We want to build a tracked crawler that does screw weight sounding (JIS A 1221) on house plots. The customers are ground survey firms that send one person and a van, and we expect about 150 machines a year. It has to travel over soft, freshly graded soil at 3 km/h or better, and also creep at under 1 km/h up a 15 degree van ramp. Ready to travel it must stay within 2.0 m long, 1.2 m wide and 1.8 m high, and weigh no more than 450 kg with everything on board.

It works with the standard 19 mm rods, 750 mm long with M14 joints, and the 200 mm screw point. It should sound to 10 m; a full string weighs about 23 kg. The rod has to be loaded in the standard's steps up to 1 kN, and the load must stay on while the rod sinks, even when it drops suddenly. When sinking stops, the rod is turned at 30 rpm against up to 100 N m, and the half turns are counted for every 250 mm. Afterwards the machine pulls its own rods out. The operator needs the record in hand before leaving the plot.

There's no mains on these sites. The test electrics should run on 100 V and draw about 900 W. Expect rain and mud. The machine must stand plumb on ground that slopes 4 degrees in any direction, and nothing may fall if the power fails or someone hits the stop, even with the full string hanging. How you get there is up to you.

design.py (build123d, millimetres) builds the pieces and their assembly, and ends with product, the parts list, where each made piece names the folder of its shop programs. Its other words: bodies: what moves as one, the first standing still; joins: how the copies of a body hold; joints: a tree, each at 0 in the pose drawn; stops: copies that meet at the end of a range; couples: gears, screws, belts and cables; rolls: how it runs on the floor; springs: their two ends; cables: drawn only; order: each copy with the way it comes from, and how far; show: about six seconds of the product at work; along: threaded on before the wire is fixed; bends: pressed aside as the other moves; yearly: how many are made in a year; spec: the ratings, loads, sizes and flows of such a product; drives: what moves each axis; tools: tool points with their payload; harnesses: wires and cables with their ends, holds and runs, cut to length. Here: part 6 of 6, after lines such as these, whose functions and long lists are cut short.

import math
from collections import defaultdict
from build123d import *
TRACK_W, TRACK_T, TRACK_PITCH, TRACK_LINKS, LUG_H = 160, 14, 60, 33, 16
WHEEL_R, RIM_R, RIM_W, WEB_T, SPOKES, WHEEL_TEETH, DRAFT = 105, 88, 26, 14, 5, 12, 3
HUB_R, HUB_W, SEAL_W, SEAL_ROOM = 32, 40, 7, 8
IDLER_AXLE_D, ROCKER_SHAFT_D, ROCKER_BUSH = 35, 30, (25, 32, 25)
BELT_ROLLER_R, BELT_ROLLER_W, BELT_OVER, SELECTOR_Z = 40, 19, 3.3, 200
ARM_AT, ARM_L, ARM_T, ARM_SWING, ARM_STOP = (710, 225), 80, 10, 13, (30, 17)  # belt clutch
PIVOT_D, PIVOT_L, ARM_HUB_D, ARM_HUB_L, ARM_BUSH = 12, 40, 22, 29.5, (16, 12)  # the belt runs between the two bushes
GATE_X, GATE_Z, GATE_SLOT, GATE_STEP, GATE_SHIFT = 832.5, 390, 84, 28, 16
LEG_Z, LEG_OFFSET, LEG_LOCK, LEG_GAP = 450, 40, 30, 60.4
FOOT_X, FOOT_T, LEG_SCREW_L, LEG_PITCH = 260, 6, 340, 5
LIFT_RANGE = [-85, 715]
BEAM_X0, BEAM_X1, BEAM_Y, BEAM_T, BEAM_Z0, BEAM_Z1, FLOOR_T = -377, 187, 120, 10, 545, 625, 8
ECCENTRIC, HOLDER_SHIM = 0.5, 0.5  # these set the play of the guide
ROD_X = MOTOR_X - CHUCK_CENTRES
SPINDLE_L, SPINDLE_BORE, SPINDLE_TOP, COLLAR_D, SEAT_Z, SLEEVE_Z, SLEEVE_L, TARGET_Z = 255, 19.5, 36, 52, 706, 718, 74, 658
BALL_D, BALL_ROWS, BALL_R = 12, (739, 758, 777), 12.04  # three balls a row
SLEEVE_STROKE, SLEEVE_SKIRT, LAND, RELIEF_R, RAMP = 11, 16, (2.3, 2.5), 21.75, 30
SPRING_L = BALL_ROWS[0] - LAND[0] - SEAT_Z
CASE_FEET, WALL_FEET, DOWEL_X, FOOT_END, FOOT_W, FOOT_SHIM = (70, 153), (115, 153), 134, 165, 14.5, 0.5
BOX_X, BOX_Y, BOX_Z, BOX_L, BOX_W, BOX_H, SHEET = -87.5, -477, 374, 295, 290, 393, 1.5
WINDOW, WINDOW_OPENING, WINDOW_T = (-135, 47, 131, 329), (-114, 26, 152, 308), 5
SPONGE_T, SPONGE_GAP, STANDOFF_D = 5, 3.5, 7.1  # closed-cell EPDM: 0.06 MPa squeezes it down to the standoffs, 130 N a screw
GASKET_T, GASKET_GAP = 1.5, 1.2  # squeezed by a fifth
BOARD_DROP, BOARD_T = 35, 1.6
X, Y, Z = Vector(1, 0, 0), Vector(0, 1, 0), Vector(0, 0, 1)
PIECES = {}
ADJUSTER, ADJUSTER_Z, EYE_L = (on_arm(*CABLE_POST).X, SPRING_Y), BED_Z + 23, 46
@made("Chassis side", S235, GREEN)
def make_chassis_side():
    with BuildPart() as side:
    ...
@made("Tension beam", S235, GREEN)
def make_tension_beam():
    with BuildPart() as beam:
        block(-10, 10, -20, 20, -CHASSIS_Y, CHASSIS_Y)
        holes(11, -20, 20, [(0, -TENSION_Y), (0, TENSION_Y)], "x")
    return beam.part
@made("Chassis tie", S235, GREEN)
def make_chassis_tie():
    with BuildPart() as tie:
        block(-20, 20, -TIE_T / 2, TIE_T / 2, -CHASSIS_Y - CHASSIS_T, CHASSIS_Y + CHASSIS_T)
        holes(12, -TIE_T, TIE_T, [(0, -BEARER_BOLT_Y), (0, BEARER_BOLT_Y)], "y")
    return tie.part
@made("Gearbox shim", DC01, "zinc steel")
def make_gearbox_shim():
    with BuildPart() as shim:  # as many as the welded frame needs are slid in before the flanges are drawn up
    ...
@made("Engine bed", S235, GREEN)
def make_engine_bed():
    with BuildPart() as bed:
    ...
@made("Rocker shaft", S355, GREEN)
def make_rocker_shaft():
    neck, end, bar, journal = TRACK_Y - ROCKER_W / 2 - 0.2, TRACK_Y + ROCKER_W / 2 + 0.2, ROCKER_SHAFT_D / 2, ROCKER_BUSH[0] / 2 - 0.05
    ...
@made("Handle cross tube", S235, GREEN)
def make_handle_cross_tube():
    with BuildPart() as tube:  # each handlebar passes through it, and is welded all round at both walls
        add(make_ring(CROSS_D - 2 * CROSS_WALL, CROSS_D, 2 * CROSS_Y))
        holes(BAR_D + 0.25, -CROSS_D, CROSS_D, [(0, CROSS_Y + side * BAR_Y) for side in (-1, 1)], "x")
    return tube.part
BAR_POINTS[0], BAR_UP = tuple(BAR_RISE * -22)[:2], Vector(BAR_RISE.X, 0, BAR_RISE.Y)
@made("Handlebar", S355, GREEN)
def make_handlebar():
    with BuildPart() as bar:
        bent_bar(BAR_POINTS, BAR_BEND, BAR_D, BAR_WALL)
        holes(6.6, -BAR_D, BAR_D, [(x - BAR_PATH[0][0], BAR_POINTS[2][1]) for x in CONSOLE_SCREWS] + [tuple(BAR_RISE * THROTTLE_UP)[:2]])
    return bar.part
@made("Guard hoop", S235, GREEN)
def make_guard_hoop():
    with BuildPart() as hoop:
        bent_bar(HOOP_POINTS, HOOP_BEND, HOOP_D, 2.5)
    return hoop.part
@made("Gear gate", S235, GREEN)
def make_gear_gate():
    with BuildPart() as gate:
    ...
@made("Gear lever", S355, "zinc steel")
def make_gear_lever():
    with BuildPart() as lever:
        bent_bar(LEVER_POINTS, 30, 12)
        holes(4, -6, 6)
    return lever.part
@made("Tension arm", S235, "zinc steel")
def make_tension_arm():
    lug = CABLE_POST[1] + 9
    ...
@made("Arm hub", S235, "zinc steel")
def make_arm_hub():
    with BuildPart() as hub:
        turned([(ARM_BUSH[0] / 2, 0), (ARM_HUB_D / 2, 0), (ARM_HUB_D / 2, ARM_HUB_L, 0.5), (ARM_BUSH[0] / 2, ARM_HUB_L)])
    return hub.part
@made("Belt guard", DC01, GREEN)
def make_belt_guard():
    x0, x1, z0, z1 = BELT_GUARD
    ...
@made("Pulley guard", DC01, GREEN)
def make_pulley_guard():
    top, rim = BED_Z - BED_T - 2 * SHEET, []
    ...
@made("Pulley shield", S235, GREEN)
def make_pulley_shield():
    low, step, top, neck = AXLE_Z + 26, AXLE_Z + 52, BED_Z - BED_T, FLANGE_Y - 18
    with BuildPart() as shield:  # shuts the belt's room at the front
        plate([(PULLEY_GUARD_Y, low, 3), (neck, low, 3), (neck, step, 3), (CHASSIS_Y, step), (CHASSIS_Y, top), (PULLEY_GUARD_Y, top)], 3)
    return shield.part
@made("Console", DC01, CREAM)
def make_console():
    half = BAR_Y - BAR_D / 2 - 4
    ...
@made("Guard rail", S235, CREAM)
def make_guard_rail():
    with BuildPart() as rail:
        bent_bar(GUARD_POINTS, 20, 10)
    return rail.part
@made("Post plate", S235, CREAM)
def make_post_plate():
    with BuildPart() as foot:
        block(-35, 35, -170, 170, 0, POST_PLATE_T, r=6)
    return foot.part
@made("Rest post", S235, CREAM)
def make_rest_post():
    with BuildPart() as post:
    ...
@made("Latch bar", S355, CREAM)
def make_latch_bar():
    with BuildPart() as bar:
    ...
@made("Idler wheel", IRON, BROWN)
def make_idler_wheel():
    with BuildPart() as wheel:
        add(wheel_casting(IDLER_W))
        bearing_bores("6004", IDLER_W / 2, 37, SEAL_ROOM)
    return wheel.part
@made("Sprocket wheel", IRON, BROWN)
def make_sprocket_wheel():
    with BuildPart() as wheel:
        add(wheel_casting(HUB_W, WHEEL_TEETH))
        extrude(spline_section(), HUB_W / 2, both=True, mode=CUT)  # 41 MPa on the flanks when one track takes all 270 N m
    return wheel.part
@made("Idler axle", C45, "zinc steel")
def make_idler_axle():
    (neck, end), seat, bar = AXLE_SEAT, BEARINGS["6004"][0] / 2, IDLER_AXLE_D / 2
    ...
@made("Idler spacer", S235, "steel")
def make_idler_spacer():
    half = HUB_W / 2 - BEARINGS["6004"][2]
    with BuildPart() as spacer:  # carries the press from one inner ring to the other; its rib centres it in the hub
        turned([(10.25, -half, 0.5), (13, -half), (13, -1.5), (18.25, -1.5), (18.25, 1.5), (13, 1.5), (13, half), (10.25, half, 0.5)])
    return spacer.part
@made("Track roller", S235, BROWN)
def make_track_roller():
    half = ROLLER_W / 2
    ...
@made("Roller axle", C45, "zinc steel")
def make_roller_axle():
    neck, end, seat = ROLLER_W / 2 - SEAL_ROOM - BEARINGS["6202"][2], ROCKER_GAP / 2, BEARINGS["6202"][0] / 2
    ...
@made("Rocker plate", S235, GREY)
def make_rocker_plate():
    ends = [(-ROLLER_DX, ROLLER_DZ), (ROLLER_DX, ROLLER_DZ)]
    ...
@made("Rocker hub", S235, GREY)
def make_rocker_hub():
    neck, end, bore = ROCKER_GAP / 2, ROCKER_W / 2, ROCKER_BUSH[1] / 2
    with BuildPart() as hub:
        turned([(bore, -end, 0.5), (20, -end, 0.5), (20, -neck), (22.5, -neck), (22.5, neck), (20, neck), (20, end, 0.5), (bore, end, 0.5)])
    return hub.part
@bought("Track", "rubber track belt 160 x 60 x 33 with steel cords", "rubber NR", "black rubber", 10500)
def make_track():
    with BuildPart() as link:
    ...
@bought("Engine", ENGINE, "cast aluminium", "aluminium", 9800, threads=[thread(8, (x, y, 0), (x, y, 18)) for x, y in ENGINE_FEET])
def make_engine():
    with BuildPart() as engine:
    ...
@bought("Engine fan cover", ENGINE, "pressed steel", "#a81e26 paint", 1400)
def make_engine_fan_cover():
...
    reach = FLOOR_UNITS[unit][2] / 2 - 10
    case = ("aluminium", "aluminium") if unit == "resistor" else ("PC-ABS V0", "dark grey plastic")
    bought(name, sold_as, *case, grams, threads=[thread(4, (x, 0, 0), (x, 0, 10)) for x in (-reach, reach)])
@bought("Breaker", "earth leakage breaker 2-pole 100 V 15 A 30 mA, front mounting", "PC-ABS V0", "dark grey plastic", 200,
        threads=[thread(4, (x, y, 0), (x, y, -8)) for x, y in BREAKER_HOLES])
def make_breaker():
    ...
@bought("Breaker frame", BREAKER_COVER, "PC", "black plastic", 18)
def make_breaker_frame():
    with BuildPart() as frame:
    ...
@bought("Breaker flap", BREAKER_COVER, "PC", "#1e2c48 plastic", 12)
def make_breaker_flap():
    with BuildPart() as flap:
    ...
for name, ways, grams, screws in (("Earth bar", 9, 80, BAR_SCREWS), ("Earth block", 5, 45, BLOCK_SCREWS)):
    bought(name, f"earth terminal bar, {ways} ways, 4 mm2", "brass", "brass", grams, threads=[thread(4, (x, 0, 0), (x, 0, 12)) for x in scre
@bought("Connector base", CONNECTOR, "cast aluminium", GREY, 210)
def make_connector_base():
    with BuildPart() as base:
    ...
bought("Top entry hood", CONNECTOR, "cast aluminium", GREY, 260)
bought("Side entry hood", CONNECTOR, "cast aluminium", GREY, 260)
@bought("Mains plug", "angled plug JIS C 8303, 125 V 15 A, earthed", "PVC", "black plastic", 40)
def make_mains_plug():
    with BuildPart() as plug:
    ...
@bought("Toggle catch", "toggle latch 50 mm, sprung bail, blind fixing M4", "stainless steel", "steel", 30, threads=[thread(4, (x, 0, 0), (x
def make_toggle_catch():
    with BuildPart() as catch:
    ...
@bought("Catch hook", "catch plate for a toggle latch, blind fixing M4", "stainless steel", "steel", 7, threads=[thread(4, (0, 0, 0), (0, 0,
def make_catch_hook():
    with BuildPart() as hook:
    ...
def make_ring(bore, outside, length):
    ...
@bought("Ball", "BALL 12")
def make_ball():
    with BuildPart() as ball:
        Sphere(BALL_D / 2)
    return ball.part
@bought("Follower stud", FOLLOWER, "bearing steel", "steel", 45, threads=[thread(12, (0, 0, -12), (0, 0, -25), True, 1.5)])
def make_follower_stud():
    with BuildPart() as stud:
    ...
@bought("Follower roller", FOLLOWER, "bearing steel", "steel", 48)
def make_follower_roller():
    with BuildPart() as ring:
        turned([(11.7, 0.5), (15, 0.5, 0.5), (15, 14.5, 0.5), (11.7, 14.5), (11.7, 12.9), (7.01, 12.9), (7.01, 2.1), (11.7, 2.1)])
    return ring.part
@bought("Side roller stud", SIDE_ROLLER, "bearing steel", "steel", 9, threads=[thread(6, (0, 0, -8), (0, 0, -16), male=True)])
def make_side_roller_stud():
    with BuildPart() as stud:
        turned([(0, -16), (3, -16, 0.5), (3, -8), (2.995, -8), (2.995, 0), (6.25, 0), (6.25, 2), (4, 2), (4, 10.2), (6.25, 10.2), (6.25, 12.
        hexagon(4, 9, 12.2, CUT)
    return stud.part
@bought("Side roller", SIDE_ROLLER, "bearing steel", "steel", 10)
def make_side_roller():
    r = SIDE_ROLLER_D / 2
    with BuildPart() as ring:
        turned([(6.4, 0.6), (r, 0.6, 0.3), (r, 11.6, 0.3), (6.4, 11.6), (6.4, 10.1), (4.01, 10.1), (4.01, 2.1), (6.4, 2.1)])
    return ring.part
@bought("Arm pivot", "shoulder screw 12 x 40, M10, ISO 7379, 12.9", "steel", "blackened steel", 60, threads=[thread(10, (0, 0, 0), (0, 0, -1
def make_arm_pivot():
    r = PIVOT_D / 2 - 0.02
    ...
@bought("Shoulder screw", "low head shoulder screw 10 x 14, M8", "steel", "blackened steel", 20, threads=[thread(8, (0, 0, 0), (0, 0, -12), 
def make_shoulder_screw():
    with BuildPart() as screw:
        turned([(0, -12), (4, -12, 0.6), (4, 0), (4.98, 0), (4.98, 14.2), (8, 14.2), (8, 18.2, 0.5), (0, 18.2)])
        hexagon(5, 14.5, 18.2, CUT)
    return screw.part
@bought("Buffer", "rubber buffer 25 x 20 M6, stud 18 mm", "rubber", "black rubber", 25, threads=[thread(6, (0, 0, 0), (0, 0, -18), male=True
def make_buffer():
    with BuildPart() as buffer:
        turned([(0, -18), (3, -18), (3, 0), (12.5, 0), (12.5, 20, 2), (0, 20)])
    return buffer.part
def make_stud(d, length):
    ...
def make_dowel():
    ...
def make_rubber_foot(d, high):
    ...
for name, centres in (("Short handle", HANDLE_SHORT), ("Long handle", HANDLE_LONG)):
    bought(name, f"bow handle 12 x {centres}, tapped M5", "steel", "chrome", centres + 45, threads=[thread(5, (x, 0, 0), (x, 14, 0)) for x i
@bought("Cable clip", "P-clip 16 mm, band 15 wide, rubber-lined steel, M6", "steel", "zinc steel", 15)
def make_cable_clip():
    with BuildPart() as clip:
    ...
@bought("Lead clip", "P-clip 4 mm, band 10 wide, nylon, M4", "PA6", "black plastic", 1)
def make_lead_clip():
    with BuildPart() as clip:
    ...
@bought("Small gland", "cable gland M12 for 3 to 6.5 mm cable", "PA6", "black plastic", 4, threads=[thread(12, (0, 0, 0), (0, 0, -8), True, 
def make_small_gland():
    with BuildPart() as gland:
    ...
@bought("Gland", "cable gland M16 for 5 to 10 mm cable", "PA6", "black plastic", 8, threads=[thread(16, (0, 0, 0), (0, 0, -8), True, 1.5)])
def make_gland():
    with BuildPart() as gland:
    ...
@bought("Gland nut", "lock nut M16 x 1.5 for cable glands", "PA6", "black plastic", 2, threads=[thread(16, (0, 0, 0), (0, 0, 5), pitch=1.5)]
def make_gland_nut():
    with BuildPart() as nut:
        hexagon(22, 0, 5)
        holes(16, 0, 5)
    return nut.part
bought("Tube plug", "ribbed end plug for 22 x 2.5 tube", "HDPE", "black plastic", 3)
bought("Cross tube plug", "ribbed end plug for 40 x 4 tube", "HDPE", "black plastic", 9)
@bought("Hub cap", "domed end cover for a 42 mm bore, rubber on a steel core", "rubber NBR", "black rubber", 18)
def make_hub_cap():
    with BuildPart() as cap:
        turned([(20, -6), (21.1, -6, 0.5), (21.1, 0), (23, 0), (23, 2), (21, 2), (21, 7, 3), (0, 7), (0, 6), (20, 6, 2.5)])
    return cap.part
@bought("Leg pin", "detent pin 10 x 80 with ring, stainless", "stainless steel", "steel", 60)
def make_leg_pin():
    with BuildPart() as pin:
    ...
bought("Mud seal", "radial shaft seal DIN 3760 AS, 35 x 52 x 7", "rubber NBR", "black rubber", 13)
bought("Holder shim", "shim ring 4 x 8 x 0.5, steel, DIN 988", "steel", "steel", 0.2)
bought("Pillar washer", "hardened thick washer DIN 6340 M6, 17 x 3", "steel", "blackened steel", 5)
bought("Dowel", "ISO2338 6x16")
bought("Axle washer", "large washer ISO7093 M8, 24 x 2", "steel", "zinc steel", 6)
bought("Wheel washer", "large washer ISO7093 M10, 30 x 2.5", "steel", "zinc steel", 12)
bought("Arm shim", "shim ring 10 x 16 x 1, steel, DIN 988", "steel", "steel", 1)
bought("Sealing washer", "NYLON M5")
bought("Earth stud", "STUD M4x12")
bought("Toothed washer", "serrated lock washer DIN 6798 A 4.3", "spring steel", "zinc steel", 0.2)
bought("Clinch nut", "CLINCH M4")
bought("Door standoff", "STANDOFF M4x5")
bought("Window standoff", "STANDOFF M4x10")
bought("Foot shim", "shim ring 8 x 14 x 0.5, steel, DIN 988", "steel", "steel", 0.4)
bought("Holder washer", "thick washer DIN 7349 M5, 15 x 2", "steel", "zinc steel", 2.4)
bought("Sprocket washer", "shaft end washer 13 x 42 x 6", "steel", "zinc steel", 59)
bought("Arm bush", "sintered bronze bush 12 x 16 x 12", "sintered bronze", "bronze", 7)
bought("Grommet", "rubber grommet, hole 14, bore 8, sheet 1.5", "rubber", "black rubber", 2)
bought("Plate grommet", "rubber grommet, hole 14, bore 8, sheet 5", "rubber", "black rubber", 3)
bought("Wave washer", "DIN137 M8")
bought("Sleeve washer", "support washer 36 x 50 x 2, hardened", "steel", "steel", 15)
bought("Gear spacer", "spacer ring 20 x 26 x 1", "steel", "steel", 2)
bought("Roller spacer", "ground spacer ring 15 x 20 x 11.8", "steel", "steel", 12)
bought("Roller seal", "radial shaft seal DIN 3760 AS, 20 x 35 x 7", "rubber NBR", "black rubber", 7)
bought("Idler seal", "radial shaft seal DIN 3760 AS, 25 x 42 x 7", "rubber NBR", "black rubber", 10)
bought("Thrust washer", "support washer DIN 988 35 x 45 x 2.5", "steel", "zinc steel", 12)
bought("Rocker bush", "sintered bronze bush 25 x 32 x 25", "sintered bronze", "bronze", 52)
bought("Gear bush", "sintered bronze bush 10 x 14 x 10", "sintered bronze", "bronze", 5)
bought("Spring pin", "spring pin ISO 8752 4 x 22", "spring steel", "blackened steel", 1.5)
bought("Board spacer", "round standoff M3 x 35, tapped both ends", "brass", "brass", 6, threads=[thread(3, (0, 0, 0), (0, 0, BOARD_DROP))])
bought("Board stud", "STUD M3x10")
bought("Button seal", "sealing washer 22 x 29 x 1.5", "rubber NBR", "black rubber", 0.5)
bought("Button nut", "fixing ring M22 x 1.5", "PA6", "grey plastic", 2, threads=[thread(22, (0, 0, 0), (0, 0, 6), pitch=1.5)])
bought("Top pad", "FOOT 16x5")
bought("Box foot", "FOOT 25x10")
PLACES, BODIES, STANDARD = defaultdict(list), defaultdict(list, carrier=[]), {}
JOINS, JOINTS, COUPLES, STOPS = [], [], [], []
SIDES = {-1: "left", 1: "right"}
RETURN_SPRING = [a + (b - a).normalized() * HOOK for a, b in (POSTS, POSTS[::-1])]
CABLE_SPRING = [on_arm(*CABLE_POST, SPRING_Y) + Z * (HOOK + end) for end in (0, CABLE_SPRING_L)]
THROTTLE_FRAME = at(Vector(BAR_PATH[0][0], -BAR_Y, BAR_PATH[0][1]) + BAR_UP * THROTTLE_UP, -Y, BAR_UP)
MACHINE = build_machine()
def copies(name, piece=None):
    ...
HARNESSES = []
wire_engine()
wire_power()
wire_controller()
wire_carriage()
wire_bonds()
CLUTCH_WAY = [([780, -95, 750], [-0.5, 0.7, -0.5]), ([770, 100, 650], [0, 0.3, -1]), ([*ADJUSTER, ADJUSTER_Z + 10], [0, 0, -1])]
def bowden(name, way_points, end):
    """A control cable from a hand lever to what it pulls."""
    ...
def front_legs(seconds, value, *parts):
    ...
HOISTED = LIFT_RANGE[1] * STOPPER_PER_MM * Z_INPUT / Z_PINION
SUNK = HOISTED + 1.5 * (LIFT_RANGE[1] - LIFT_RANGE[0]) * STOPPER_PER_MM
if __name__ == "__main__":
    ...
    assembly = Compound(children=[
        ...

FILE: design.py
        *copies("Mud seal", make_ring(35, 52.2, SEAL_W)),  # Mud seal
        *copies("Holder shim", make_ring(4.1, 8, HOLDER_SHIM)),  # Holder shim
        *copies("Pillar washer", make_ring(6.4, 17, 3)),  # Pillar washer
        *copies("Dowel", make_dowel()),  # Dowel
        *copies("Axle washer", make_ring(8.4, 24, 2)),  # Axle washer
        *copies("Wheel washer", make_ring(10.5, 30, 2.5)),  # Wheel washer
        *copies("Arm shim", make_ring(10.1, 16, 1)),  # Arm shim
        *copies("Sealing washer", make_ring(5.3, 10, 1)),  # Sealing washer
        *copies("Earth stud", make_stud(4, 12)),  # Earth stud
        *copies("Toothed washer", make_ring(4.3, 8, 0.5)),  # Toothed washer
        *copies("Door standoff", make_ring(4, STANDOFF_D, SHEET + SPONGE_GAP)),  # Door standoff
        *copies("Window standoff", make_ring(4, STANDOFF_D, SHEET + SPONGE_GAP + WINDOW_T)),  # Window standoff
        *copies("Foot shim", make_ring(8.1, 14, FOOT_SHIM)),  # Foot shim
        *copies("Holder washer", make_ring(5.3, 15, 2)),  # Holder washer
        *copies("Sprocket washer", make_ring(13, 42, 6)),  # Sprocket washer
        *copies("Arm bush", make_ring(PIVOT_D, ARM_BUSH[0] + 0.04, ARM_BUSH[1])),  # Arm bush
        *copies("Wave washer", make_ring(8.4, 16, 0.5)),  # Wave washer
        *copies("Sleeve washer", make_ring(SPINDLE_TOP + 0.1, 50, 2)),  # Sleeve washer
        *copies("Gear spacer", make_ring(20.1, 26, 1)),  # Gear spacer
        *copies("Roller spacer", make_ring(15.1, 20, 11.8)),  # Roller spacer
        *copies("Roller seal", make_ring(20, 35.2, SEAL_W)),  # Roller seal
        *copies("Idler seal", make_ring(25, 42.2, SEAL_W)),  # Idler seal
        *copies("Thrust washer", make_ring(35.1, 45, 2.5)),  # Thrust washer
        *copies("Rocker bush", make_ring(ROCKER_BUSH[0], ROCKER_BUSH[1] + 0.08, ROCKER_BUSH[2])),  # Rocker bush
        *copies("Gear bush", make_ring(10, 14.03, 10)),  # Gear bush
        *copies("Spring pin", make_ring(2.4, 4, 22)),  # Spring pin
        *copies("Board spacer", make_ring(3, 6, BOARD_DROP)),  # Board spacer
        *copies("Board stud", make_stud(3, 10)),  # Board stud
        *copies("Button seal", make_ring(22, 29, GASKET_T)),  # Button seal
        *copies("Button nut", make_ring(22, 29, 6)),  # Button nut
        *copies("Top pad", make_rubber_foot(16, 5)),  # Top pad
        *copies("Box foot", make_rubber_foot(25, 10)),  # Box foot
        *copies("Washer M10"),  # Washer M10
        *copies("Bolt M10x30"),  # Bolt M10x30
        *copies("Nut M6"),  # Nut M6
        *copies("Cap screw M6x25"),  # Cap screw M6x25
        *copies("Nut M10"),  # Nut M10
        *copies("Cap screw M6x6"),  # Cap screw M6x6
        *copies("Cap screw M6x35"),  # Cap screw M6x35
        *copies("Key 6x6x25"),  # Key 6x6x25
        *copies("Set screw M6x8"),  # Set screw M6x8
        *copies("Washer M8"),  # Washer M8
        *copies("Bolt M8x20"),  # Bolt M8x20
        *copies("Bolt M10x25"),  # Bolt M10x25
        *copies("Button screw M6x10"),  # Button screw M6x10
        *copies("Button screw M5x8"),  # Button screw M5x8
        *copies("Button screw M6x16"),  # Button screw M6x16
        *copies("Lock nut M6"),  # Lock nut M6
        *copies("Bolt M10x110"),  # Bolt M10x110
        *copies("Lock nut M10"),  # Lock nut M10
        *copies("Bearing 6004 inner ring"),  # Bearing 6004 inner ring
        *copies("Bearing 6004 outer ring"),  # Bearing 6004 outer ring
        *copies("Circlip 35 mm"),  # Circlip 35 mm
        *copies("Bearing 6202 inner ring"),  # Bearing 6202 inner ring
        *copies("Bearing 6202 outer ring"),  # Bearing 6202 outer ring
        *copies("Bolt M10x20"),  # Bolt M10x20
        *copies("Bolt M12x25"),  # Bolt M12x25
        *copies("Lock nut M4"),  # Lock nut M4
        *copies("Washer M12"),  # Washer M12
        *copies("Bolt M12x55"),  # Bolt M12x55
        *copies("Button screw M6x8"),  # Button screw M6x8
        *copies("Bolt M8x45"),  # Bolt M8x45
        *copies("Cap screw M8x35"),  # Cap screw M8x35
        *copies("Lock nut M8"),  # Lock nut M8
        *copies("Button screw M6x35"),  # Button screw M6x35
        *copies("Button screw M6x45"),  # Button screw M6x45
        *copies("Button screw M5x6"),  # Button screw M5x6
        *copies("Bolt M12x90"),  # Bolt M12x90
        *copies("Lock nut M12"),  # Lock nut M12
        *copies("Cap screw M6x30"),  # Cap screw M6x30
        *copies("Bolt M12x110"),  # Bolt M12x110
        *copies("Thin nut M12x1.5"),  # Thin nut M12x1.5
        *copies("Washer M6"),  # Washer M6
        *copies("Cap screw M4x20"),  # Cap screw M4x20
        *copies("Button screw M4x6"),  # Button screw M4x6
        *copies("Button screw M5x20"),  # Button screw M5x20
        *copies("Cap screw M8x20"),  # Cap screw M8x20
        *copies("Bearing 6007 inner ring"),  # Bearing 6007 inner ring
        *copies("Bearing 6007 outer ring"),  # Bearing 6007 outer ring
        *copies("Key 10x8x25"),  # Key 10x8x25
        *copies("Thin nut M8x1"),  # Thin nut M8x1
        *copies("Circlip 36 mm"),  # Circlip 36 mm
        *copies("Circlip 30 mm"),  # Circlip 30 mm
        *copies("Cap screw M6x20"),  # Cap screw M6x20
        *copies("Cap screw M8x40"),  # Cap screw M8x40
        *copies("Button screw M4x8"),  # Button screw M4x8
        *copies("Cap screw M5x20"),  # Cap screw M5x20
        *copies("Button screw M6x20"),  # Button screw M6x20
        *copies("Key 6x6x10"),  # Key 6x6x10
        *copies("Circlip 22 mm"),  # Circlip 22 mm
        *copies("Key 4x4x12"),  # Key 4x4x12
        *copies("Bearing CSK20 inner ring"),  # Bearing CSK20 inner ring
        *copies("Bearing CSK20 outer ring"),  # Bearing CSK20 outer ring
        *copies("Circlip 12 mm"),  # Circlip 12 mm
        *copies("Key 4x4x18"),  # Key 4x4x18
        *copies("Button screw M5x12"),  # Button screw M5x12
        *copies("Button screw M5x16"),  # Button screw M5x16
        *copies("Key 8x7x25"),  # Key 8x7x25
        *copies("Cap screw M4x10"),  # Cap screw M4x10
        *copies("Key 5x5x32"),  # Key 5x5x32
        *copies("Key 6x6x32"),  # Key 6x6x32
        *copies("Circlip 16 mm"),  # Circlip 16 mm
        *copies("Circlip 20 mm"),  # Circlip 20 mm
        *copies("Button screw M3x8"),  # Button screw M3x8
        *copies("Set screw M3x4"),  # Set screw M3x4
        *copies("Button screw M8x25"),  # Button screw M8x25
        *copies("Button screw M4x16"),  # Button screw M4x16
        *copies("Button screw M4x10"),  # Button screw M4x10
        *copies("Button screw M5x10"),  # Button screw M5x10
        *copies("Button screw M4x20"),  # Button screw M4x20
        *copies("Button screw M4x12"),  # Button screw M4x12
        *copies("Tapping screw 4.2x9.5"),  # Tapping screw 4.2x9.5
        *copies("Button screw M3x6"),  # Button screw M3x6
        *copies("Cap screw M5x10"),  # Cap screw M5x10
        *copies("Lock nut M5"),  # Lock nut M5
    ])

product = {
    "name": "Screw weight sounding tester on a tracked carrier",
    "yearly": 150,

    "pieces": {name: PIECES[name] for name in PLACES},
    "bodies": BODIES,
    "joins": JOINS,
    "joints": JOINTS,
    "stops": STOPS,
    "couples": COUPLES,
    "springs": [{"copy": "Sleeve spring-1", "from": ["chuck", [ROD_X, 0, SEAT_Z]], "to": ["sleeve", [ROD_X, 0, SEAT_Z + SPRING_L]]},
                {"copy": "Return spring-1", "from": ["tension arm", list(RETURN_SPRING[0])], "to": ["carrier", list(RETURN_SPRING[1])]},
                {"copy": "Cable spring-1", "from": ["tension arm", list(CABLE_SPRING[0])], "to": ["cable eye", list(CABLE_SPRING[1])]}],
    "bends": [["V-belt-1", "Belt roller-1"]],
    # Lift: 1.12 N m x 68 x 0.85 on a radius of 32.8, through the powder clutch, which slips at the peak. The carriage sinks by its own weight
    # Chuck: 2.12 N m x 60 x 0.8. Tracks, in top gear: 7.3 N m x 1.75 x 25 x 0.9 at the peak
    "drives": [{"joint": "lift", "by": ["Lift motor-1", "Lift motor shaft-1"], "rated": 1950, "peak": 2900, "speed": 86, "brake": True},
               {"joint": "chuck", "by": ["Chuck motor-1", "Chuck motor shaft-1"], "rated": 100, "peak": 150, "speed": 180},
               {"joint": "left track", "by": ["Engine-1", "Engine shaft-1"], "rated": 270, "peak": 285, "speed": 490, "brake": True}],
    "rolls": {"along": [-1, 0, 0], "wheels": []},
    "tools": [{"on": "Spindle-1", "at": [ROD_X, 0, BEAM_Z0], "payload_kg": 23}],  # a string of fourteen rods
    "cables": [*[bowden(f"{side} steering lever", [([760, s * 178, 690], [-0.5, 0, -0.8]), ([560, s * 176, 430], [-0.6, 0, -0.6]), ([450, s * 172, 365], [-1, 0, -0.5]), ([380, s * 137, 280], [0, -s, -0.7])],
                        ["carrier", [470, s * 65, 195], [0.3, -s, -0.3]]) for s, side in SIDES.items()],
               bowden("clutch lever", CLUTCH_WAY[:-1], ["carrier", *CLUTCH_WAY[-1]]),
               bowden("clutch lever", CLUTCH_WAY, ["cable eye", list(CABLE_SPRING[1] + Z * EYE_L), [0, 0, -1]]) | {"d": 2, "finish": "steel"},  # the wire in that sheath
               {"d": 5, "finish": "black rubber", "through": [["throttle", list((THROTTLE_FRAME * Pos(-8, 19, 25)).position), list(-BAR_UP)],
                                                              ["carrier", [585, -228, 575], [-0.4, 0.2, -0.9]], ["carrier", [620, -110, 510], [1, 0.4, 0]]]},  # to the governor
               bowden("clutch lever", [([800, -125, 730], [0, 0, -1]), ([815, -105, 450], [0, 0, -1]), ([770, -100, 255], [-1, 0, -0.3])],
                      ["carrier", [640, -65, 240], [-0.7, 0.7, 0]])],  # lifts the gearbox's brake as the belt grips
    "harnesses": HARNESSES,
    "order": MACHINE.steps,
    "show": [{"move": {"gear lever.turn": math.degrees(math.atan2(GATE_STEP, GATE_Z - SELECTOR_Z))}, "seconds": 0.2},
             {"move": {"gear lever.slide": -GATE_SHIFT, "throttle": 30}, "seconds": 0.2}, {"move": {"clutch lever": LEVER_SWING, "tension arm": -ARM_SWING}, "seconds": 0.2},
             {"move": {"roll": WHEEL_TEETH * TRACK_PITCH, "left track": 360}, "seconds": 1.2}, {"move": {"clutch lever": 0, "tension arm": 0, "throttle": 0}, "seconds": 0.2},
             front_legs(0.2, 90, " pin"), front_legs(0.5, 90, ""), front_legs(0.2, 0, " pin"), front_legs(0.6, 360 * (LEG_Z - FOOT_X - FOOT_T) / LEG_PITCH, " nut", " screw"),
             {"move": {"lift": LIFT_RANGE[1], "lift rotor": HOISTED}, "seconds": 1.2},
             {"move": {"sleeve": SLEEVE_STROKE}, "seconds": 0.3}, {"move": {"sleeve": 0}, "seconds": 0.3},
             {"move": {"lift": LIFT_RANGE[0], "lift rotor": SUNK, "chuck": 1440}, "seconds": 2.5, "steady": True}],
    "spec": {"grams": 370000, "volts": 100, "watts": 900, "mates": [["Sounding rod-1", "M14"]],
             "loads": [{"on": "Spindle-1", "newtons": 1000, "way": [0, 0, 1], "at": [ROD_X, 0, BALL_ROWS[1]]}, {"joint": "chuck", "newton_metres": 100}]},
}
